**Background**

Wet benches and resist tracks in wafer fabs dose ultrapure water and process chemicals through 3/8 inch fluoropolymer tube. Tool builders need an in-line ultrasonic transit-time flow sensor that works with a separate converter. Expected sales are 2,000 a year.

**Goals**

- Measure up to 7 L/min, within ±2% of reading above 2 L/min.
- Lose no more than 50 kPa at 7 L/min of water.
- Rinse clean: no dead leg longer than 2 mm.
- Let our own service bench replace a failed transducer without cutting into the wetted path.
- Works cost below €180, cables and fittings included.

**Constraints**

- Liquids: ultrapure water, hydrofluoric and sulphuric acid, ammonia, photoresist; 15 to 50 °C, up to 0.4 MPa. No metal, rubber or adhesive may touch them.
- Line: 9.53 × 6.35 mm tube in sleeve-type fittings. It enters the space on one side and leaves on the opposite side.
- The line may pull sideways on a fitting's outer end with 5 N.
- Space: 320 mm across, 200 mm high, 50 mm deep, without cables and bracket. Mass up to 500 g with cables.
- The bracket is made to suit, with M4 screws.
- The converter stands 4 m away and has two 50 Ω BNC sockets.
- Dry side: IP65, in acid vapour.
- We are a fluid-handling firm with plastics moulding, CNC turning and milling, plastics welding, resin casting, an electronics bench and clean assembly. Regular suppliers cover extrusions, sheet metal, castings, rubber, springs, ceramics, printed films, cable and fittings.

---

**How much time difference can I get?**

The converter subtracts two transit times, so I start there. For a path of length L along the flow the difference is 2Lv/c². The hardest accuracy point is 2 L/min.

The simplest sensor clamps two transducers on the outside of a straight tube and shoots across it. In a 6 mm bore at 2 L/min the liquid moves at 1.18 m/s. A 45° crossing gives 2 × 0.006 × 1.18 / 1480² = 6.5 ns, and 2% of that is 0.13 ns. I don't want to depend on that. Sound sent along 100 mm of flowing bore gives 108 ns, so 2% is 2.2 ns. The sound therefore runs lengthwise, and the liquid has to enter and leave from the side.

The bore is a compromise between signal and pressure loss. At 7 L/min a 6 mm bore runs at 4.1 m/s, a velocity head of 8.5 kPa. Two square turns, wall friction and the fittings cost roughly four heads, so about 35 kPa. A 4 mm bore would run at 9.3 m/s and lose about 170 kPa. A 10 mm bore would cut the difference at 2 L/min to about 39 ns. I take 6 mm, close to the line's own 6.35 mm.

Ports on the same side would also work acoustically, but the line leaves opposite to where it enters, and a return bend would eat into the space. So the path is a Z, with port axes 100 mm apart. I design for 8 L/min and 0.5 MPa to keep some margin.

**One corner, used twice**

Each end must turn the liquid, pass the sound and keep the transducer dry. Turned 180°, the same head serves as inlet and outlet, so one mould makes all 4,000 a year.

Milling heads from solid loses on mass and cost. Left 40 mm square round the cup, over the 45 mm from plate to rim, each would weigh about 130 g in PFA, so the pair would take about half of the 500 g before fittings and cables. Much of an expensive polymer would also become swarf. I mould the head in PFA, with a 10 mm neck, a 4 mm plate and 4 mm ribs tying the plate to the cup. It parts in the plane of the two ribs square to the port, slides form the cup and the bore in line with it, and the walls have 0.75° of draft. Blind slots in the cup's floor thin the section where it meets the web beside the port. The disc seat, seal bore and threads are machined afterwards.

The sound leaves through a window of solid PFA 2 mm thick. As a clamped plate over the 5.6 mm bore end it sees 0.75 × 0.5 × (2.8/2)² = 0.74 MPa, so strength would allow less. Hydrofluoric acid slowly permeates PFA, though, and I keep the thickness for that. The port's bore passes 0.65 mm from the window, so the dead leg at each turn is no longer than that.

**Joints without a seal**

O-rings and glue are ruled out in the liquid, so the wetted pieces are PFA, and heads and tubes are butt-welded by radiant heat. A weld bead in the bore would stand in the sound path. I cut the measuring tube 0.4 mm long at each end and countersink it at 60° to 9.5 mm. The upset pushes 0.4 × 148 = 59 mm³ of melt into a relief of 60 mm³. A split collar keeps the outside flush. The finished tube is 15 × 6 mm and 64 mm long, cut from extruded stock.

For the ports I could mould a threaded spigot on the head. That would save two tubes and two welds and shorten the lever, but it puts a fitting maker's sealing profile into our tool, and a damaged thread would scrap the sensor. I buy PFA unions and put a short port tube between head and union, welded to the head and clamped in the union.

The price is bending. With the line connected, the union's outer end is 105.5 mm from the port weld. At 5 N that is 528 N·mm on a section modulus of 68 mm³, or 7.7 MPa. PFA stands that for a moment, but I would not leave it on at 50 °C. A weld that creeps open would spray acid, so the sensor must not be released until the bracket also holds both unions, takes the pull off the welds and has passed 5 N at 50 °C. A stiff hold at the hexagon, 42 mm from the outer end, would leave at most half of 5 × 42 = 210 N·mm at the weld, or 1.5 MPa. I still have to work out how the bracket reaches the hexagon and leaves room for spanners, how stiff it must be, and how it lets the ports grow between 15 and 50 °C. Measured from the bracket's plate, the hexagon on its own side moves by about 0.3 mm and the one on the far side by about 0.5 mm. Line tube needs a clamp near the sensor, and fitters need a second spanner on the union's hexagon.

**Keeping the disc pressed on**

An air gap blocks ultrasound. Bonding the disc would be simple, but PFA takes glue badly and the disc has to be replaceable. I use grease and a spring instead.

The bought piezo disc is 10 × 1 mm and rings at 2 MHz. It sits in a milled 10.6 mm seat, 0.5 mm deep. Behind it is a filled-epoxy backing, cast under pressure so that no bubble reflects the pulse. Two pegs enter the cup's floor, so the backing can't turn while the retainer is screwed in.

The spring is 1.2 mm stainless wire, 14 mm outside, with 2.5 active coils. At just under 3.5 N/mm, compressed from 16 to 7.5 mm, it gives about 29 N. Liquid at 0.5 MPa pushes on the window with only 12 N. A creep of 0.4 mm costs 1.4 N, about 5%, which is why I prefer a long, soft spring to a stiff washer. It is coated against acid vapour.

The retainer is a moulded PP cup, M22 × 1. It stops on the floor, so spring length does not depend on the fitter's torque. Silicone gel then covers disc, spring and splice, leaving no room for vapour to condense on them.

**Closing the dry side**

The cap is PP, M24 × 1.5. Its O-ring is squeezed radially between a 24 mm shank and a 27 mm bore: 2 mm of cord in 1.5 mm, or 25%, whatever the torque. The cup wall round that bore is only 1.5 mm, and about 1 mm at the lead-in on the rim, and the O-ring's push will make it creep. The end plate's socket stops it after about 0.1 mm, which leaves 20% of squeeze.

The cap lies flush in a 40 mm square end plate, keyed on the ribs, so a knock is not passed on as a turn of the thread. The plate's solid corners would sink if moulded, so it is milled from PP. Cables leave through bought M12 glands. I allow 5 m each, equal in length, to reach the converter.

Each head has two bosses, 20 mm apart, tapped M4 at both ends. The screws run parallel to the ports, so the bracket's plate must be cut out round one port, and should stop short of the gland beside it and of the end plates, whose sides are level with the boss ends.

**Order of work**

1. Weld the heads to the measuring tube.
2. Press a union sleeve into each loose port tube, slide the nut on from the plain end, and make up the union. The nut won't pass the flare or the head, so this comes before welding.
3. Weld the port tubes on and pressure-test.
4. Grease the seats; fit disc with backing, then spring and retainer.
5. Fit glands, cables and plugs; check the signal; pot.
6. Fit end plates and caps.
7. Calibrate; apply arrow and label; coil and tie the cables.

**Check against the brief**

- Flow and accuracy: laid out for 8 L/min (4.7 m/s); range and ±2% are to be tested with the converter.
- Pressure loss: about 35 kPa estimated, to be tested.
- Dead leg: met, 0.65 mm past the port.
- Transducer replacement: met; cap, gel and retainer come out from the dry side.
- Pressure: the port tube's bare wall has 1.3 MPa of hoop stress at 0.5 MPa, about a tenth of PFA's yield stress at 23 °C. Met by calculation there when cold; that wall's creep at 50 °C is to be tested, and so are the heads' corners, welds and unions, also at 50 °C.
- Wetted materials: met, PFA only.
- Line: met, with unions for 9.53 × 6.35 mm tube on opposite sides.
- Side pull of 5 N: 7.7 MPa at the port weld. Acceptable briefly when cool; not claimed as a lasting load at 50 °C, and to be tested. So missed until the bracket holds the unions.
- Space: met, 277 mm across with the line connected, 176 mm high, 40 mm deep.
- Mass: about 400 g estimated, to be weighed.
- Bracket: M4 met; its hold on the unions is still to be made and tested.
- Converter: met, 5 m cables with 50 Ω BNC plugs.
- IP65: to be tested on the heads; missed at the plugs, which are not sealed and must stay in a dry cabinet with the converter. Does your converter stand in one? If not, plugs and sockets need a sealed box before release.
- Acid vapour: not shown. Cable jacket, gland seals, O-rings and the spring's coating must be checked for it and pass an exposure test before release. Acids attack the nylon cable tie, so it must be changed for a PP one.
- Cost: not costed; parts and labour must be added up against €180 before release. One head mould, PP on the dry side and bought unions and glands serve it.

Weak spots remain. Weld melt and relief match only on paper, so trial welds must be sectioned to set the stop. Mould shrinkage needs confirming on first shots. Unions need retightening after the first hot cycle. Label and arrow only cling to PFA and can be peeled off. The model does not yet include the bracket's hold on the unions, the cut-out in its plate or a sealed box for the plugs and sockets.

design.py (build123d, millimetres) builds the pieces and their assembly, and ends with product, the parts list, where each made piece names the folder of its shop programs. Its other words: bodies: what moves as one, the first standing still; joins: how the copies of a body hold; joints: a tree, each at 0 in the pose drawn; flexible: thin and springy; stops: copies that meet at the end of a range; order: each copy with the way it comes from, and how far; show: about six seconds of the product at work; stands: false if it is held, hung or bolted down; mounted: what a wall, door or bench holds; part_of: the larger machine; in_place: wound, tied or threaded where it sits; yearly: how many are made in a year; spec: the ratings, loads, sizes and flows of such a product; harnesses: wires and cables with their ends, holds and runs, cut to length; fills: oil, gas, sand, potting or vacuum in a vessel, not drawn.

FILE: design.py
"""Ultrasonic transit-time flow sensor: an all-PFA Z path of 6 mm bore, 0 to 8 L/min, 0.5 MPa."""
from itertools import pairwise
from math import cos, pi, radians, sin, sqrt, tan

from build123d import *


AXIS_Z = 42
DRAFT, BREAK = 0.75, 0.5  # degrees on mouldings; broken edges
SLOPE, PIN_SLOPE = tan(radians(DRAFT)), 0.01  # walls; core pins
PITCH, FINE_PITCH = 1.5, 1  # caps, glands and unions; retainers
UP, DOWN = (Align.CENTER, Align.CENTER, Align.MIN), (Align.CENTER, Align.CENTER, Align.MAX)

# Flow path
TUBE_D, BORE = 15, 6
PORT_D, PORT_BORE, PORT_Y = 9.53, 6.35, 50  # 3/8 x 1/4 inch PFA tube
STUB_D, STUB_X, WELD_X = 11.5, 21, 33
WELD_Y, UPSET, TUBE_RELIEF, PORT_RELIEF = 32, 0.4, 9.5, 8.2  # a weld's melt just fills a 60 degree relief in the bore

# Head
PLATE_W, PLATE_H, PLATE_T, PLATE_R, PLATE_Y = 37, 35, 4, 4, 41.5
RIB_T, RIB_END = 4, 82
NECK_D, WEB_Y = 10, (47.8, 53.4)
CORING_L, CORING_W, CORING_X, CORING_Z = 5.6, 2.2, 5.3, 5.9
BOSS_D, BOSS_L, BOSS_Z = 8, 40, 10
MOUNT_THREAD, MOUNT_CORE, MOUNT_PIN, MOUNT_DEPTH = 4, 3.3, 3.2, 10  # M4 at both ends of each boss, thread
MOUNTS = [Plane((side * BOSS_L / 2, PORT_Y, z), z_dir=(side, 0, 0)) for side in (1, -1) for z in (BOSS_Z, -BOSS_Z)]
FOOT_D, FOOT_Y, CUP_D, STEP_Y = 27, 53, 30, 61
WINDOW_Y, SEAT_Y, FLOOR_Y, LEDGE_Y, RIM_Y = 53.5, 55.5, 56, 63, 84.5
CUP_BORE, SEAT_D = 22.7, 10.6
GLAND_X, GLAND_Y, GLAND_BOSS_D, GLAND_THREAD = 19, 70, 17.5, 12  # M12 x 1.5, EN 60423, thread

# End plate, and the cap that lies flush in it
END_W, END_T, END_R, END_Y = 40, 8, 5, 88
CAP_D, RECESS_D = 30.5, 31
SOCKET, LIP_BORE, PLAY = RIM_Y - END_Y + END_T, 27.2, 0.2
NOTCH_DEPTH, NOTCH_SPAN, NOTCH_R = 2.3, 37, 1.25
CAP_T, CAP_L, CAP_THREAD, CAP_WALL, CAP_TAPPED = 2, 13, 24, 3.5, 13
SEAL_BORE, SEAL_Y, LEAD_IN, CAP_CORD = 27, 81, 0.8, 2  # the O-ring is squeezed 25% between shank and bore
KEY_D, KEY_DEPTH, KEY_SPAN = 3, 2.5, 13  # holes for a pin spanner

# Transducer
DISC_D, DISC_T = 10, 1
BACKING_D, BACKING_RIM, BACKING_T, LEAD_Z, LEAD_HOLE = 17, 2, 4, 3.2, 3
PEG_D, PEG_L, PEG_R, PEG_HOLE_DEPTH = 2.2, 2.5, 7.2, 3.5
SPRING_D, SPRING_WIRE, SPRING_COILS, SPRING_FREE, SPRING_L = 14, 1.2, 2.5, 16, 7.5  # 3.5 N/mm: 29 N on the disc
RETAINER_D, RETAINER_H, RETAINER_SHOULDER, RETAINER_BORE, RUN_OUT = 22, 12.5, 8.5, 9.5, 1.6
RETAINER_CORE, RETAINER_NOSE = RETAINER_D - FINE_PITCH, RUN_OUT + 1.5 * FINE_PITCH
SPRING_Y = SEAT_Y + DISC_T + BACKING_RIM
ROOF = SPRING_Y + SPRING_L - FLOOR_Y

# The head's rooms as moulded, with stock in the seal bore
WET_ROOM = [(0, WELD_Y), (BORE / 2, WELD_Y), (BORE / 2 - 0.2, WINDOW_Y), (0, WINDOW_Y)]
CUP_ROOM = [(0, FLOOR_Y), (RETAINER_CORE / 2 - 0.1, FLOOR_Y), (RETAINER_CORE / 2, LEDGE_Y - 0.4),
            (CUP_BORE / 2 - 0.18, LEDGE_Y), (CUP_BORE / 2, SEAL_Y + 0.3), (SEAL_BORE / 2 - 0.5, SEAL_Y + 0.3),
            (SEAL_BORE / 2 - 0.4, RIM_Y), (0, RIM_Y)]

# Gland; heights from the face of its flange
WASHER_D, WASHER_T, WASHER_SQUEEZED = 19, 2, 1.7
GLAND_AF, GLAND_D, GLAND_FLANGE, GLAND_COLLAR_D, GLAND_NUT_Z, GLAND_NUT_H = 17, 18.5, 4, 16, 6.5, 11
GLAND_NECK, GLAND_TAIL, GLAND_BORE, BUSH_D, BUSH_Z, BUSH_TOP = 14, 8, 5, 8, 9, 15.5

# Unions, bought; lengths from the middle of the hexagon
UNION_X, HEX_AF, HEX_L = 96.5, 20, 8
NUT_D, NUT_L, NUT_EDGE, NUT_NOSE, NUT_GAP = 23.5, 34, 1.5, 3, 4  # a nut that holds a tube stands off the hexagon
NUT_AF, NUT_FLATS = 21, 12  # spanner flats
UNION_THREAD, THREAD_START, THREAD_END, SPIGOT_D, SPIGOT_END = 18, 6.5, 21, 16, 28
NUT_THREAD_START, NUT_THREAD_END, NUT_ROOM, NUT_HOLE = 3.5, 19, 25, 9.7
BARREL_D, BULGE_D, TIP_D, TIP_BORE, FLARE_L, CONE_L = 8.2, 9, 6.3, 6, 10, 4.5  # the sleeve's nose
SOCKET_D, SLEEVE_GRIP = 11, 0.05  # the sleeve's collar is a finger-tight fit in the body
TUBE_GRIP = 0.05  # the sleeve stretches the tube's bore by 1.85 and more; only this much is drawn as interference
SEAT_AT, SEAT_L = 16, (SOCKET_D - PORT_BORE) / 2  # 45 degree cone seat
CONE_AT = HEX_L / 2 + NUT_GAP + NUT_ROOM
FLARE_AT, TUBE_END = CONE_AT - FLARE_L, UNION_X - WELD_X
NOSE = [(BARREL_D / 2, FLARE_AT), (BARREL_D / 2, CONE_AT - 3), (BULGE_D / 2, CONE_AT - 1), (BULGE_D / 2, CONE_AT)]

# Stickers
FILM, LABEL_W, LABEL_WRAP, LABEL_Y = 0.1, 18, 300, -27.5
ARROW_Y, HALF_ARROW = 13.5, [(2.4, -11), (2.4, -0.3), (3.6, -0.3), (3.6, 0.3), (0, 7.5)]
ARROW = HALF_ARROW + [(-x, y) for x, y in HALF_ARROW[-2::-1]]

# Cables: each is coiled in four layers of five turns, and both are tied under the measuring tube
CABLE_D, LAY, TURNS, LAYERS = 2.8, 3, 5, 4
WAIST_X, WAIST_Z = {-1: -4.5, 1: 9.5}, -8  # the innermost turn of the top layer at the tie
LONG_END, SHORT_END = (-2, -39, -19.5, 14), (2, 16, -9.5, 10)  # and at its ends: x, y, z, radius
SERVICE_LOOP = [(0, 71, -3), (-7, 72, -3), (-7, 72, 5), (0, 72, 8), (3, 70, 3)]  # the leads in the cup
# Coaxial cable must not kink, so it leaves each gland on an open arc
IN_TO_TIE = [(-48, -70, -5), (-53, -66, -17), (-44, -53, -24), (-31, -40, -14), (-17, -17, -3)]
IN_LOOP = [(-23, 38, 13), (-30, 51, 12), (-33, 55, 3), (-31, 51, -6), (-26, 38, -8)]
IN_TO_PLUG = [(-24, -14, -15), (-36, -38, -27)]
OUT_TO_TIE = [(45, 69, -3), (51, 69, -20), (20, 72, -36), (-13, 74, -25), (-25, 56, -6), (-21, 28, -10)]
TIE_Y, TIE_W, TIE_T = 3.5, 4.8, 1.3
PLUG_D, PLUG_BODY_D, PLUG_L, PLUG_FLOOR, INSULATOR_D, PIN_D = 14.5, 10.5, 27, 17, 7, 1.35  # BNC, IEC 61169-8
PLUG_PLACES = [(-38, -58, -5), (-39, -26, -30)]  # x, y and heading


def turned(points, axis=Axis.Z, mode=Mode.ADD):
    """Revolves an outline of (radius, place along the axis) into the part that is being built."""
    with BuildSketch(Plane.XZ if axis == Axis.Z else Plane.XY) as outline:
        Polygon(*points, align=None)
    revolve(outline.sketch, axis, mode=mode)


def drafted_wall(y0, y1, height, x, both=False):
    """A wall of the head that rises from the parting plane to x."""
    with BuildSketch(Plane.YZ) as root:
        with Locations(((y0 + y1) / 2, 0)):
            Rectangle(y1 - y0, height)
    extrude(root.sketch, x, both=both, taper=DRAFT)


def cup_core():
    """The dry room, with two holes in its floor for the backing's pegs, and two slots that core out the web."""
    floor = Plane.XZ.offset(-FLOOR_Y)
    with BuildPart() as core:
        turned(CUP_ROOM, Axis.Y)
        with Locations(floor), PolarLocations(PEG_R, 2, 90):
            Cone(PEG_D / 2 + 0.1, PEG_D / 2, PEG_HOLE_DEPTH, align=UP)
        with BuildSketch(floor), Locations((CORING_X, CORING_Z), (CORING_X, -CORING_Z)):
            SlotOverall(CORING_L, CORING_W)
        extrude(amount=PEG_HOLE_DEPTH, taper=DRAFT)
    return core.part


def head_moulding():
    """A corner of the Z with its transducer cup, parted at x = 0; the origin is the middle of the measuring tube."""
    face, gland_core = PLATE_Y - PLATE_T / 2, (GLAND_THREAD - PITCH) / 2
    with BuildPart() as head:
        drafted_wall(face, face + PLATE_T, PLATE_H, PLATE_W / 2, both=True)
        fillet([e for e in head.edges() if abs(e.center().X) > RIB_T and e.length < PLATE_T], PLATE_R)
        # weld stub, neck and cup; the seam to the measuring tube is flush
        turned([(0, WELD_Y), (TUBE_D / 2, WELD_Y), (TUBE_D / 2, face - BREAK), (TUBE_D / 2 + 2 * BREAK, face + BREAK),
                (NECK_D / 2, PLATE_Y), (NECK_D / 2, FOOT_Y), (FOOT_D / 2, FOOT_Y + 0.2), (FOOT_D / 2, STEP_Y),
                (CUP_D / 2, STEP_Y + 0.2), (CUP_D / 2, RIM_Y), (0, RIM_Y)], Axis.Y)
        # ribs above and below, at the back, and on the port's side
        drafted_wall(PLATE_Y, RIB_END, PLATE_H, RIB_T / 2, both=True)
        drafted_wall(PLATE_Y, RIB_END, RIB_T, PLATE_H / 2, both=True)
        # cored mounting bosses, on a web that fills the cusps between them, the port and the cup
        drafted_wall(*WEB_Y, 2 * BOSS_Z, BOSS_L / 2)
        with Locations(*MOUNTS):
            Cone(BOSS_D / 2 + SLOPE * BOSS_L / 2, BOSS_D / 2, BOSS_L / 2, align=DOWN)
            Cone(MOUNT_PIN / 2 - PIN_SLOPE * BOSS_L / 2, MOUNT_PIN / 2, BOSS_L / 2, align=DOWN, mode=Mode.SUBTRACT)
        # gland boss and port stub
        with Locations(Plane.YZ.shift_origin((0, GLAND_Y, 0))):
            Cone(GLAND_BOSS_D / 2 + SLOPE * GLAND_X, GLAND_BOSS_D / 2, GLAND_X, align=UP)
            Cone(gland_core - SLOPE * GLAND_X, gland_core, GLAND_X, align=UP, mode=Mode.SUBTRACT)
        with Locations(Plane.YZ.shift_origin((0, PORT_Y, 0))):
            Cone(STUB_D / 2 + SLOPE * STUB_X, STUB_D / 2, STUB_X, align=UP)
            with Locations((0, 0, STUB_X)):
                Cone(STUB_D / 2, PORT_D / 2, WELD_X - STUB_X, align=UP)
            Cone(PORT_BORE / 2 - PIN_SLOPE * WELD_X, PORT_BORE / 2, WELD_X, align=UP, mode=Mode.SUBTRACT)
        # the wet bore and the dry room, with the window between them
        turned(WET_ROOM, Axis.Y, Mode.SUBTRACT)
        add(cup_core(), mode=Mode.SUBTRACT)
    return head.part


def make_head():
    """The moulding with the seats of disc and cap milled and its holes tapped."""
    with BuildPart() as head:
        add(head_moulding())
        with Locations(Plane((0, SEAT_Y, 0), z_dir=(0, 1, 0))):
            Cylinder(SEAT_D / 2, DISC_T, align=UP, mode=Mode.SUBTRACT)
        with Locations(Plane((0, FLOOR_Y + RUN_OUT, 0), z_dir=(0, 1, 0))):
            Cylinder(RETAINER_D / 2, RETAINER_H, align=UP, mode=Mode.SUBTRACT)
        with Locations(Plane((0, RIM_Y, 0), z_dir=(0, 1, 0))):
            CounterSinkHole(SEAL_BORE / 2, SEAL_BORE / 2 + LEAD_IN * tan(radians(30)), RIM_Y - SEAL_Y, 60)
            Hole(CAP_THREAD / 2, CAP_TAPPED)
        with Locations(Plane.YZ.shift_origin((0, GLAND_Y, 0))):
            Cylinder(GLAND_THREAD / 2, GLAND_X, align=UP, mode=Mode.SUBTRACT)
        with Locations(*MOUNTS):
            CounterBoreHole(MOUNT_CORE / 2, MOUNT_THREAD / 2, MOUNT_DEPTH, BOSS_L / 2)
    return head.part


def ring(outside, bore, length):
    with BuildPart() as piece:
        Cylinder(outside / 2, length, align=UP)
        Hole(bore / 2)
    return piece.part


def make_measuring_tube():
    """As welded: the upset has shortened it and closed the reliefs, so no bead stands in the sound path."""
    return ring(TUBE_D, BORE, 2 * WELD_Y)


def stretched(r):
    """The port tube's outer radius where its bore is opened to the radius r."""
    return sqrt(r ** 2 + (PORT_D ** 2 - PORT_BORE ** 2) / 4)


def make_port_tube():
    """Stretched over the bulge of the union's sleeve; the origin is the middle of the union."""
    with BuildPart() as tube:
        turned([*[(stretched(r), z) for r, z in NOSE], (PORT_D / 2, CONE_AT + CONE_L), (PORT_D / 2, TUBE_END),
                (PORT_BORE / 2, TUBE_END), (PORT_BORE / 2, CONE_AT + CONE_L), *[(r - TUBE_GRIP / 2, z) for r, z in NOSE[::-1]]])
    return tube.part


def make_end_plate():
    """Slips over the cup; the ribs' ends in its notches keep it square, and the cap clamps its lip on the rim."""
    with BuildPart() as plate:
        with BuildSketch():
            RectangleRounded(END_W, END_W, END_R)
        extrude(amount=END_T)
        chamfer(plate.edges().group_by(Axis.Z)[-1], BREAK)
        Hole((CUP_D + PLAY) / 2, SOCKET)
        with Locations((0, 0, END_T)):
            CounterBoreHole(LIP_BORE / 2, RECESS_D / 2, CAP_T)
        with BuildSketch():
            for angle in (0, 90):
                RectangleRounded(NOTCH_SPAN, RIB_T + PLAY, NOTCH_R, rotation=angle)
        extrude(amount=NOTCH_DEPTH, mode=Mode.SUBTRACT)
    return plate.part


def make_cap():
    """M24 x 1.5, tightened to 1 Nm with its head on the end plate's lip; the origin is the middle of its face."""
    shank, pilot, step = CAP_THREAD / 2, (SEAL_BORE - PLAY) / 2, RIM_Y - LEAD_IN - END_Y
    with BuildPart() as cap:
        turned([(0, 0), (CAP_D / 2, 0), (CAP_D / 2, -CAP_T), (pilot, -CAP_T), (pilot, step), (shank, step),
                (shank, 1 - CAP_L), (shank - 1, -CAP_L), (shank - CAP_WALL + 1, -CAP_L),
                (shank - CAP_WALL + BREAK, -CAP_WALL), (0, -CAP_WALL)])
        fillet(cap.edges().filter_by(GeomType.CIRCLE).sort_by(SortBy.RADIUS)[0], 1)
        with GridLocations(0, KEY_SPAN, 1, 2):
            Hole(KEY_D / 2, KEY_DEPTH)
    return cap.part


def make_backing():
    """Damps the disc's ringing and seats the spring; two pegs centre it and keep it from turning, and the leads pass through."""
    spigot = SPRING_D / 2 - SPRING_WIRE - 0.2
    with BuildPart() as backing:
        turned([(0, 0), (BACKING_D / 2, 0), (BACKING_D / 2 - 0.1, BACKING_RIM), (spigot, BACKING_RIM),
                (spigot - 0.1, BACKING_T), (0, BACKING_T)])
        with PolarLocations(PEG_R, 2, 90):
            Cone(PEG_D / 2 - 0.1, PEG_D / 2, PEG_L, align=DOWN)
        with Locations((0, LEAD_Z)):
            Hole(LEAD_HOLE / 2)
        with Locations((0, spigot, BACKING_RIM)):
            Box(LEAD_HOLE, 2 * (spigot - LEAD_Z), BACKING_T, align=UP, mode=Mode.SUBTRACT)
    return backing.part


def make_spring():
    return ring(SPRING_D, SPRING_D - 2 * SPRING_WIRE, SPRING_L)


def make_retainer():
    """A slotted cup, M22 x 1: it stops on the head's floor, and its roof presses the spring onto the backing."""
    room, pocket, nose, step = BACKING_D / 2 + 0.4, SPRING_D / 2 + 0.3, RETAINER_CORE / 2 - 0.3, RETAINER_NOSE + 1
    with BuildPart() as retainer:
        turned([(room + SLOPE * step, 0), (nose, 0), (nose, RETAINER_NOSE - 0.8), (RETAINER_D / 2, RETAINER_NOSE),
                (RETAINER_D / 2, RETAINER_SHOULDER), (pocket + 2.2, RETAINER_SHOULDER), (pocket + 2, RETAINER_H),
                (RETAINER_BORE / 2 + BREAK, RETAINER_H), (RETAINER_BORE / 2, ROOF), (pocket, ROOF),
                (pocket + 0.1, step + 3), (room, step)])
        with Locations((0, 0, RETAINER_H)):
            Box(RETAINER_D, 2.5, 1.5, align=DOWN, mode=Mode.SUBTRACT)
    return retainer.part


def make_union_body():
    """Two threaded spigots, each with a socket and a cone seat for a sleeve."""
    with BuildPart() as body:
        with BuildSketch():
            RegularPolygon(HEX_AF / 2, 6, major_radius=False)
        extrude(amount=HEX_L / 2)
        turned([(0, 0), (UNION_THREAD / 2, 0), (UNION_THREAD / 2, THREAD_END - 1), (SPIGOT_D / 2, THREAD_END),
                (SPIGOT_D / 2, SPIGOT_END - BREAK), (SPIGOT_D / 2 - BREAK, SPIGOT_END), (0, SPIGOT_END)])
        turned([(0, 0), (PORT_BORE / 2, 0), (PORT_BORE / 2, SEAT_AT), (SOCKET_D / 2, SEAT_AT + SEAT_L),
                (SOCKET_D / 2, SPIGOT_END - BREAK), (SOCKET_D / 2 + BREAK, SPIGOT_END), (0, SPIGOT_END)], mode=Mode.SUBTRACT)
        mirror(about=Plane.XY)
    return body.part


def make_union_sleeve():
    """Its tip enters a 3/8 inch tube, which closes behind the bulge; its tail seals in the body's cone."""
    collar = (SOCKET_D + SLEEVE_GRIP) / 2
    with BuildPart() as sleeve:
        turned([(PORT_BORE / 2, SEAT_AT), (collar, SEAT_AT + collar - PORT_BORE / 2), (collar, FLARE_AT), *NOSE,
                (TIP_D / 2, CONE_AT + CONE_L), (TIP_BORE / 2, CONE_AT + CONE_L)])
    return sleeve.part


def make_union_nut():
    """Its cone wedges the tube's wall onto the sleeve's nose."""
    thread, room = UNION_THREAD / 2, SPIGOT_D / 2 + 0.15
    with BuildPart() as nut:
        Cone(NUT_D / 2, NUT_D / 2 - SLOPE * NUT_L, NUT_L, align=UP)
        chamfer(nut.edges().sort_by(Axis.Z)[-1], NUT_NOSE)
        chamfer(nut.edges().sort_by(Axis.Z)[0], NUT_EDGE)
        with BuildSketch(Plane.XY.offset(NUT_L)):
            Circle(NUT_D)
            RegularPolygon(NUT_AF / 2, 6, major_radius=False, mode=Mode.SUBTRACT)
        extrude(amount=-NUT_FLATS, mode=Mode.SUBTRACT)
        turned([(0, 0), (thread + 0.3, 0), (thread + 0.2, NUT_THREAD_START), (thread, NUT_THREAD_START),
                (thread, NUT_THREAD_END), (room, NUT_THREAD_END), (room, NUT_ROOM), (stretched(BULGE_D / 2), NUT_ROOM),
                (PORT_D / 2, NUT_ROOM + CONE_L), (0, NUT_ROOM + CONE_L)], mode=Mode.SUBTRACT)
        Hole(NUT_HOLE / 2)
    return nut.part


def make_data_label():
    with BuildPart() as label:
        with BuildSketch(Plane.XY.rotated((0, -90 - LABEL_WRAP / 2, 0))):
            with Locations(((TUBE_D + FILM) / 2, 0)):
                Rectangle(FILM, LABEL_W)
        revolve(axis=Axis.Y, revolution_arc=LABEL_WRAP)
    return label.part


def make_flow_arrow():
    r = (TUBE_D + FILM) / 2
    with BuildPart() as arrow:
        with BuildSketch():
            Polygon(*[(r * sin(x / r), y) for x, y in ARROW], align=None)
        extrude(amount=TUBE_D)
        turned([(TUBE_D / 2, -WELD_Y), (TUBE_D / 2 + FILM, -WELD_Y), (TUBE_D / 2 + FILM, WELD_Y), (TUBE_D / 2, WELD_Y)],
               Axis.Y, Mode.INTERSECT)
    return arrow.part


def make_gland_washer():
    return ring(WASHER_D, GLAND_THREAD, WASHER_T)


def gland_hexagon(height):
    with BuildSketch() as outline:
        RegularPolygon(GLAND_AF / 2, 6, major_radius=False)
        Circle(GLAND_D / 2, mode=Mode.INTERSECT)
    extrude(outline.sketch, height)


def make_gland_body():
    with BuildPart() as body:
        gland_hexagon(GLAND_FLANGE)
        Cylinder(GLAND_THREAD / 2, 2 * GLAND_TAIL)
        Cylinder(GLAND_NECK / 2, BUSH_TOP - 1, align=UP)
        with Locations((0, 0, (GLAND_FLANGE + GLAND_NUT_Z) / 2)):
            Cylinder(GLAND_COLLAR_D / 2, 1)
        with Locations((0, 0, BUSH_TOP)):
            CounterBoreHole(GLAND_BORE / 2, BUSH_D / 2, BUSH_TOP - BUSH_Z)
    return body.part


def make_gland_bush():
    return ring(BUSH_D, CABLE_D - 0.2, BUSH_TOP - BUSH_Z + 0.8)  # the nut squeezes it by 0.8


def make_gland_nut():
    roof = BUSH_TOP - GLAND_NUT_Z
    with BuildPart() as nut:
        gland_hexagon(GLAND_NUT_H)
        turned([(GLAND_NECK / 2, 0), (GLAND_D / 2 + BREAK, 0), (GLAND_D / 2 + BREAK, roof), (GLAND_D / 2 - 1.5, GLAND_NUT_H),
                (GLAND_BORE / 2 + 1, GLAND_NUT_H), (GLAND_BORE / 2, roof), (GLAND_NECK / 2, roof)], mode=Mode.INTERSECT)
    return nut.part


def make_piezo_disc():
    """It lies on the window on a film of coupling grease."""
    with BuildPart() as disc:
        Cylinder(DISC_D / 2, DISC_T, align=UP)
    return disc.part


def make_o_ring(bore, cord):
    with BuildPart() as o_ring:
        Torus((bore + cord) / 2, cord / 2)
    return o_ring.part


def make_bnc_plug():
    """The cable enters the clamp nut at the origin."""
    # its bayonet ring turns, but is drawn in one with the body
    with BuildPart() as plug:
        with BuildSketch():
            RegularPolygon(4.5, 6, major_radius=False)
        extrude(amount=2)
        turned([(0, 2), (4, 2), (4, 3), (PLUG_BODY_D / 2, 3), (PLUG_BODY_D / 2, 11), (6.5, 11), (6.5, 12.5), (PLUG_D / 2, 13),
                (PLUG_D / 2, 17), (6.5, 17.5), (6.5, 18.5), (5.9, 18.5), (5.9, 25), (7, 25), (7, PLUG_L), (0, PLUG_L)])
        with PolarLocations(PLUG_D / 2 + 0.2, 36, start_angle=5):  # knurl
            Box(0.7, 0.7, 18, rotation=(0, 0, 45), align=UP, mode=Mode.SUBTRACT)
        with PolarLocations(5, 2, start_angle=90):  # bayonet slots
            with Locations((0, 0, 20)):
                Box(2.2, 2.3, 8, align=UP, mode=Mode.SUBTRACT)
            with Locations((0, 2, 20.5)):
                Box(5, 5, 2.3, rotation=(-15, 0, 0), mode=Mode.SUBTRACT)
        # room for the jack round the outer contact, and for the insulator round the pin
        turned([(4.95, PLUG_L), (4.95, PLUG_FLOOR), (4.1, PLUG_FLOOR), (4.1, 26), (INSULATOR_D / 2, 26),
                (INSULATOR_D / 2, PLUG_FLOOR), (PIN_D / 2, PLUG_FLOOR), (PIN_D / 2, 25), (0, 25), (0, PLUG_L)], mode=Mode.SUBTRACT)
        Hole(CABLE_D / 2, 8)
    return plug.part


def make_bnc_insulator():
    with BuildPart() as insulator:
        Cylinder(INSULATOR_D / 2, 9, align=UP)
        with Locations((0, 0, 9)):
            CounterBoreHole(PIN_D / 2, 2.4, 5.3)
    return insulator.part


def make_marker_sleeve():
    return ring(PLUG_BODY_D + 0.8, PLUG_BODY_D, 7)


def strand(side, turn, layer):
    """Where one turn of the coil passes the tie, left (-1) or right (1) of the tube; the turns lie close-packed."""
    return Vector(WAIST_X[side] + side * turn * LAY * cos(pi / 6), TIE_Y, AXIS_Z + WAIST_Z + (turn / 2 - layer) * LAY)


def make_cable_tie():
    """Drawn tight round the tube and the outermost strands."""
    last = 2 * LAYERS - 1
    corners = [strand(*slot) for slot in ((-1, TURNS, 0), (-1, TURNS, LAYERS), (-1, TURNS - 1, last), (-1, 0, last),
                                          (1, 0, last), (1, TURNS - 1, last), (1, TURNS - 1, 0))]
    rounds = [((0, AXIS_Z), TUBE_D / 2 + FILM), *[((c.X, c.Z), LAY / 2) for c in corners]]
    with BuildPart() as tie:
        with BuildSketch(Plane.XZ):
            for more, mode in ((TIE_T, Mode.ADD), (0, Mode.SUBTRACT)):
                make_hull([Edge.make_circle(r + more, Plane(at)) for at, r in rounds], mode=mode)
        extrude(amount=TIE_W / 2, both=True)
        with Locations((2, 0, corners[3].Z - 4)):
            Box(7, 7.5, 5.5)  # ratchet head
    return tie.part


def bight(side, turn, layer):
    """The end of one turn: under the inlet head on its way to the right side (1), under the tube on its way back (-1)."""
    *centre, radius = LONG_END if side > 0 else SHORT_END
    sway, rise = ((-0.7 * layer, 2 * (layer % 2)), 0) if side > 0 else ((0.3 * layer, max(0, layer - 2)), turn)
    centre, r = Vector(*centre) + Vector(*sway, AXIS_Z - LAY * layer), -side * (radius + LAY * turn)
    return [centre + Vector(r * cos(a), r * sin(a), rise * cos(a) ** 2) for a in map(radians, range(0, 181, 45))]


def coil(top):
    """One cable's passes through the tie, as (side, turn, layer): inward on one layer, outward on the next."""
    return [(side, turn, layer) for layer in range(top, top + LAYERS)
            for turn in sorted(range(TURNS), reverse=layer % 2 == 0) for side in (1, -1)]


SENSOR = Pos(0, 0, AXIS_Z)
ENDS = [SENSOR * Rot(0, 0, 180), SENSOR]  # inlet, outlet
UNIONS = [end * Pos(UNION_X, PORT_Y, 0) * Rot(0, 90, 0) for end in ENDS]
GLANDS = [end * Pos(GLAND_X + WASHER_SQUEEZED, GLAND_Y, 0) * Plane.YZ.location for end in ENDS]
PLUGS = [Pos(x, y, PLUG_D / 2) * Rot(0, 0, angle) * Rot(90, 0, 0) for x, y, angle in PLUG_PLACES]
INWARD = Rot(180, 0, 0)


def in_cups(y):
    return [end * Pos(0, y, 0) * Rot(-90, 0, 0) for end in ENDS]


def at(place, x=0, y=0, z=0):
    return (place * Pos(x, y, z)).position


def axis_of(place):
    return place.z_axis.direction


if __name__ == "__main__":
    head, nut, sleeve, plug = make_head(), make_union_nut(), make_union_sleeve(), make_bnc_plug()
    assembly = Compound(children=[
        SENSOR * Pos(0, -WELD_Y, 0) * Rot(-90, 0, 0) * make_measuring_tube(),  # Measuring tube-1
        *[end * head for end in ENDS],  # Head
        *[union * INWARD * make_port_tube() for union in UNIONS],  # Port tube
        *[place * make_piezo_disc() for place in in_cups(SEAT_Y)],  # Piezo disc
        *[place * make_backing() for place in in_cups(SEAT_Y + DISC_T)],  # Backing
        *[place * make_spring() for place in in_cups(SPRING_Y)],  # Spring
        *[place * make_retainer() for place in in_cups(FLOOR_Y)],  # Retainer
        *[place * make_o_ring(CAP_THREAD, CAP_CORD) for place in in_cups((RIM_Y - LEAD_IN + SEAL_Y) / 2)],  # Cap O-ring
        *[place * make_end_plate() for place in in_cups(END_Y - END_T)],  # End plate
        *[place * make_cap() for place in in_cups(END_Y)],  # Cap
        *[gland * Pos(0, 0, -WASHER_SQUEEZED) * make_gland_washer() for gland in GLANDS],  # Gland washer
        *[gland * make_gland_body() for gland in GLANDS],  # Gland body
        *[gland * Pos(0, 0, BUSH_Z) * make_gland_bush() for gland in GLANDS],  # Gland bush
        *[gland * Pos(0, 0, GLAND_NUT_Z) * make_gland_nut() for gland in GLANDS],  # Gland nut
        *[union * make_union_body() for union in UNIONS],  # Union body
        *[union * way * sleeve for way in (INWARD, Pos()) for union in UNIONS],  # Union sleeve
        *[union * INWARD * Pos(0, 0, HEX_L / 2 + NUT_GAP) * nut for union in UNIONS],  # Union nut
        *[union * Pos(0, 0, HEX_L / 2) * nut for union in UNIONS],  # Union nut
        *[place * plug for place in PLUGS],  # BNC plug
        *[place * Pos(0, 0, PLUG_FLOOR) * make_bnc_insulator() for place in PLUGS],  # BNC insulator
        *[place * Pos(0, 0, 4) * make_marker_sleeve() for place in PLUGS],  # Marker sleeve
        SENSOR * Pos(0, LABEL_Y, 0) * make_data_label(),  # Data label-1
        SENSOR * Pos(0, ARROW_Y, 0) * make_flow_arrow(),  # Flow arrow-1
        Pos(0, TIE_Y, 0) * make_cable_tie(),  # Cable tie-1
    ])


def cable_way(n, lead_in, lead_out):
    """Points along one cable from its gland to its plug, and which of them the tie bears on."""
    gland, plug = GLANDS[n - 1], PLUGS[n - 1]
    way, tied, heading = [at(gland, z=BUSH_TOP)], [], axis_of(gland)
    for points, slot in [*lead_in, *[(bight(*slot), slot) for slot in coil((n - 1) * LAYERS)], (lead_out, None)]:
        end, onward = (strand(*slot), (0, 1 if points[-1].Y < TIE_Y else -1, 0)) if slot else (at(plug), axis_of(plug))
        curve = Spline(way[-1], *points, end, tangents=(heading, onward), tangent_scalars=(1, 1))
        steps, heading = round(curve.length / LAY), onward
        way += [curve @ (k / steps) for k in range(1, steps + 1)]
        if slot and slot[:2] in ((1, TURNS - 1), (-1, TURNS)):
            tied.append(len(way) - 1)
    return way, tied


def harness(n, name, lead_in, lead_out, marker):
    """One channel: two leads from the disc to the stripped end of 5 m of coaxial cable, then gland, coil and plug."""
    end, gland, plug, side = ENDS[n - 1], GLANDS[n - 1], PLUGS[n - 1], 2 * n - 3
    way, tied = cable_way(n, lead_in, lead_out)
    marked = [len(way) - round(from_plug / LAY) for from_plug in marker]
    holds = {"gland": {"by": f"Gland bush-{n}", "at": at(gland, z=(BUSH_Z + BUSH_TOP) / 2), "along": axis_of(gland)}}
    for k in sorted(tied + marked):
        holds[f"point {k}"] = {"at": way[k], "along": way[k + 1] - way[k - 1],
                               **({"by": "Cable tie-1", "after": "Cable tie-1"} if k in tied else {})}
    runs = [{"via": ["disc", 49, *[at(end, *point) for point in SERVICE_LOOP], "strip"], "dressed": True}, ["strip", 23, "gland"]]
    for (i, start), (j, stop) in pairwise(zip([0, *sorted(tied + marked), len(way) - 1], [*holds, "plug"])):
        length = round(sum((b - a).length for a, b in pairwise(way[i:j + 1])))
        runs.append({"via": [start, length, *way[i + 2:j - 1], stop], "dressed": True,
                     **({"cover": "white shrink"} if i == marked[0] else {})})
    return {
        "name": name, "after": f"Marker sleeve-{n}", "holds": holds, "runs": runs,
        "ends": {"disc": {"on": f"Piezo disc-{n}", "by": "lead", "at": at(end, 0, SEAT_Y + DISC_T, -LEAD_Z),
                          "out": [0, side, 0], "row": [1, 0, 0], "pitch": 1.5},
                 # the disc's leads are soldered to core and braid here, and sleeved
                 "strip": {"by": "strip", "at": at(end, 10, GLAND_Y), "along": axis_of(gland)},
                 "plug": {"on": f"BNC plug-{n}", "drawn": f"BNC plug-{n}", "by": "BNC", "at": at(plug), "out": -axis_of(plug),
                          "fitted_in_place": True, "keyed": f"marker sleeve {name}"}},
        "wires": [[name, "disc.1", "strip.1", "AWG28 PTFE blue", 0.05],
                  [f"{name} screen", "disc.2", "strip.2", "AWG28 PTFE black", 0.05]],
        "cables": [{"kind": "coax 50 ohm grey", "d": CABLE_D, "from": "strip", "to": "plug",
                    "cores": [[name, "1", "1", "white", 0.05], [f"{name} screen", "2", "2", "black", 0.05]]}]}


def laid(points):
    return [at(SENSOR, *point) for point in points]


def build_port(n):
    """The sleeve is pressed into the loose, clamped tube and the nut follows from the plain end; only then is that end welded."""
    side = 2 * n - 3
    steps = [{"put": [f"Port tube-{n}"]}, *put([f"Union sleeve-{n}"], [side, 0, 0]), *put([f"Union nut-{n}"], [-side, 0, 0], 60),
             *put([f"Union body-{n}", f"Union sleeve-{n + 2}", f"Union nut-{n + 2}"], [side, 0, 0])]
    return [{"group": f"port {n}", "steps": steps}, *put([f"@port {n}"], [side, 0, 0])]


def build_end(n):
    """The order of assembly at the inlet (1) or the outlet (2); the cup is potted before its cap goes on."""
    side = 2 * n - 3
    bonded = {"group": f"transducer {n}", "steps": [{"put": [f"Piezo disc-{n}"]}, *put([f"Backing-{n}"], [0, side, 0])]}
    cap = {"group": f"cap {n}", "steps": [{"put": [f"Cap-{n}"]}, *put([f"Cap O-ring-{n}"], [0, -side, 0])]}
    into_cup = [f"@transducer {n}", f"Spring-{n}", f"Retainer-{n}"]
    # The gland nut is tightened, and marker and plug are fitted, only when the cable has been threaded
    gland = [f"Gland {piece}-{n}" for piece in ("washer", "body", "bush", "nut")]
    return [bonded, *put(into_cup, [0, side, 0]),
            *[{"put": [piece], "path": [[side * 18, 0, 0], [0, 0, 40]]} for piece in gland],
            {"put": [f"BNC plug-{n}", f"BNC insulator-{n}"], "from": [-1, 0, 0], "travel": 40},
            *put([f"Marker sleeve-{n}"], -axis_of(PLUGS[n - 1]), 12),
            cap, *put([f"End plate-{n}", f"@cap {n}"], [0, side, 0])]


def union_joints(n, port):
    """To connect the line, the outer nut comes off, and the sleeve is pulled out and pressed into the line's tube."""
    along = {"on": "sensor", "at": at(UNIONS[n - 1]), "axis": axis_of(UNIONS[n - 1]), "comes_out": True}
    nut, sleeve = f"{port} nut", f"{port} sleeve"
    return [{"name": nut, "type": "screw", "moves": nut, **along, "pitch": PITCH, "range": [0, NUT_OFF]},
            {"name": sleeve, "type": "slide", "moves": sleeve, **along, "range": [0, SLEEVE_OUT], "after": {nut: NUT_OFF},
             "holds_by": [f"Union sleeve-{n + 2}", f"Union body-{n}"]}]


def put(copies, way, travel=40):
    return [{"put": [copy], "from": way, "travel": travel} for copy in copies]


def made(name, material, finish, **more):
    return {name: {"folder": name.lower().replace(" ", "_"), "material": material, "finish": finish, **more}}


def thread(male, d, pitch, start, end, axis=Axis.Z):
    return {"male": male, "d": d, "pitch": pitch, "from": list(axis.position + axis.direction * start),
            "to": list(axis.position + axis.direction * end)}


CAP_SCREW = thread(True, CAP_THREAD, PITCH, 1 - CAP_L, SEAL_Y - END_Y)
RETAINER_THREAD = thread(True, RETAINER_D, FINE_PITCH, RETAINER_NOSE, RETAINER_SHOULDER - 1)
NUT_OFF, SLEEVE_OUT = 360 * 24, 15  # the nut clears the sleeve's nose, and the sleeve its socket
PORTS = [(1, "inlet"), (2, "outlet")]
BLUISH, MILKY, IVORY = "#d2d7e2 plastic", "#dfe0e4 plastic", "#e6e2d2 plastic"  # the PFA is translucent
GLAND, BNC = "polypropylene cable gland M12 x 1.5 for 2 to 4 mm cable, IP68", "BNC clamp plug 50 ohm"
UNION = {"bought": "PFA straight union, sleeve type, for 3/8 x 1/4 inch tube", "material": "PFA", "finish": MILKY}

product = {
    "name": "Ultrasonic PFA flow meter sensor", "yearly": 2000,
    "pieces": {
        **made("Measuring tube", "PFA", BLUISH, set=True),
        **made("Head", "PFA", BLUISH, threads=[
            thread(False, CAP_THREAD, PITCH, SEAL_Y, RIM_Y - CAP_TAPPED, Axis.Y),
            thread(False, RETAINER_D, FINE_PITCH, LEDGE_Y, FLOOR_Y + RUN_OUT, Axis.Y),
            thread(False, GLAND_THREAD, PITCH, GLAND_X, CUP_BORE / 2, Axis((0, GLAND_Y, 0), (1, 0, 0)))]),
        **made("Port tube", "PFA", BLUISH, set=True),
        **made("End plate", "PP", MILKY),
        **made("Cap", "PP", "#ebe9e6 plastic", threads=[CAP_SCREW]),
        **made("Backing", "cast epoxy", "#9c8f80 plastic"),
        **made("Spring", "stainless steel 304", "dark grey paint"),
        **made("Retainer", "PP", IVORY, threads=[RETAINER_THREAD]),
        **made("Data label", "polyester film", "white plastic", flexible=True),
        **made("Flow arrow", "polyester film", "#b5161f plastic", flexible=True),
        "Piezo disc": {"bought": "piezo disc 10 x 1, 2 MHz, wrap-round electrode, two leads, 0.1 W", "material": "ceramic PZT",
                       "finish": "silver", "grams": 0.6},
        "Cap O-ring": {"bought": f"ORING {CAP_THREAD}x{CAP_CORD}", "material": "rubber FKM", "finish": "white rubber"},
        "Union body": {**UNION, "threads": [thread(True, UNION_THREAD, PITCH, s * (THREAD_END - 1), s * THREAD_START) for s in (1, -1)]},
        "Union sleeve": UNION,
        "Union nut": {**UNION, "threads": [thread(False, UNION_THREAD, PITCH, NUT_THREAD_START, NUT_THREAD_END)]},
        "Gland washer": {"bought": "sealing washer 12 x 19 x 2", "material": "rubber FKM", "finish": "black rubber"},
        "Gland body": {"bought": GLAND, "material": "PP", "finish": IVORY,
                       "threads": [thread(True, GLAND_THREAD, PITCH, 0, -GLAND_TAIL),
                                   thread(True, GLAND_NECK, PITCH, GLAND_FLANGE, BUSH_TOP - 1)]},
        "Gland bush": {"bought": GLAND, "material": "rubber EPDM", "finish": "black rubber"},
        "Gland nut": {"bought": GLAND, "material": "PP", "finish": IVORY,
                      "threads": [thread(False, GLAND_NECK, PITCH, 0, BUSH_TOP - GLAND_NUT_Z)]},
        "BNC plug": {"bought": BNC, "material": "brass C360", "finish": "nickel", "grams": 14},
        "BNC insulator": {"bought": BNC, "material": "PTFE", "finish": "white plastic"},
        "Marker sleeve": {"bought": "heat-shrink marker sleeve 12.7 x 7", "material": "LDPE",
                          "finish": "white plastic", "flexible": True},
        "Cable tie": {"bought": "cable tie 4.8 x 200", "material": "PA6", "finish": "black plastic", "flexible": True}},
    "bodies": {"sensor": ["Measuring tube-1"], "inlet nut": ["Union nut-3"], "outlet nut": ["Union nut-4"],
               "inlet sleeve": ["Union sleeve-3"], "outlet sleeve": ["Union sleeve-4"]},
    "joins": [
        # infrared butt welds, upset to a stop in a split collar that keeps the ends in line and the outside flush
        *[[f"Head-{n}", tube, "weld"] for n in (1, 2) for tube in ("Measuring tube-1", f"Port tube-{n}")],
        *[[f"Backing-{n}", f"Piezo disc-{n}", "glue"] for n in (1, 2)],
        *[[f"Marker sleeve-{n}", f"BNC plug-{n}", "press"] for n in (1, 2)],  # shrunk on by heat
        *[[f"Union sleeve-{n}", f"Port tube-{n}", "press"] for n in (1, 2)],  # the nut then clamps both in the body
        ["Cable tie-1", "Measuring tube-1", "tie"],  # a loop closed by its ratchet round tube and coil
        # pressure-sensitive film that only clings to PFA and can be peeled off
        *[[sticker, "Measuring tube-1", "glue"] for sticker in ("Data label-1", "Flow arrow-1")]],
    # a film between disc and window, and potting over disc, spring and splice
    "fills": [{"in": f"Head-{n}", "of": stuff, "litres": litres} for n in (1, 2)
              for stuff, litres in (("PFPE coupling grease", 0.00001), ("silicone gel potting", 0.0045))],
    "joints": [joint for n, port in PORTS for joint in union_joints(n, port)],
    "stops": [{"joint": f"{port} {piece}", "at": 0, "between": [f"Union {piece}-{n + 2}", f"Union body-{n}"]}
              for n, port in PORTS for piece in ("nut", "sleeve")],
    "harnesses": [
        harness(1, "IN", [(laid(IN_TO_TIE), (-1, 2, -2)), (laid(IN_LOOP), (-1, TURNS, 0))], laid(IN_TO_PLUG), marker=(75, 54)),
        harness(2, "OUT", [(laid(OUT_TO_TIE), (-1, TURNS, LAYERS))], [], marker=(72, 48))],
    "order": [{"put": ["Measuring tube-1"]}, *put(["Head-1"], [0, -1, 0]), *put(["Head-2"], [0, 1, 0]),
              *build_port(1), *build_port(2), *build_end(1), *build_end(2),
              *put(["Flow arrow-1"], [0, 0, 1]), {"put": ["Data label-1"], "in_place": "wound"},
              {"put": ["Cable tie-1"], "in_place": "tied"}],
    "show": [{"move": {"inlet nut": NUT_OFF, "outlet nut": NUT_OFF}, "seconds": 3},
             {"move": {"inlet nut": 0, "outlet nut": 0}, "seconds": 3}],
    "stands": False, "mounted": ["Head-1", "Head-2"], "part_of": "chemical supply line of a wafer process tool",
    "spec": {"size": [2 * (UNION_X + HEX_L / 2 + NUT_L), 2 * END_Y, None], "bar": 5, "range_c": [10, 60], "grams": 400,
             "ip": 65,  # the heads only, not the plugs
             "volts": 24, "watts": 0.1,  # no supply: the height and mean power of the converter's pulses
             "wetted": ["Measuring tube-1", *[f"{piece}-{n}" for piece in ("Head", "Port tube", "Union body") for n in (1, 2)],
                        *[f"Union sleeve-{n}" for n in (1, 2, 3, 4)]],
             "meets": ["ultrapure water", "HF", "H2SO4", "NH4OH", "photoresist"],
             "mates": [mate for n in (1, 2) for mate in (
                 [f"Head-{n}", "M4"], [f"BNC plug-{n}", "BNC"], [f"Union nut-{n + 2}", "sleeve fitting for PFA 9.53 x 6.35"])],
             "loads": [{"in": f"{piece}-1", "bar": 5} for piece in ("Measuring tube", "Head", "Port tube", "Union body")],
             "flows": [{"of": "water", "bar": 5, "in": at(UNIONS[0], z=CONE_AT), "out": at(UNIONS[1], z=CONE_AT), "bore": 5.5}]}}
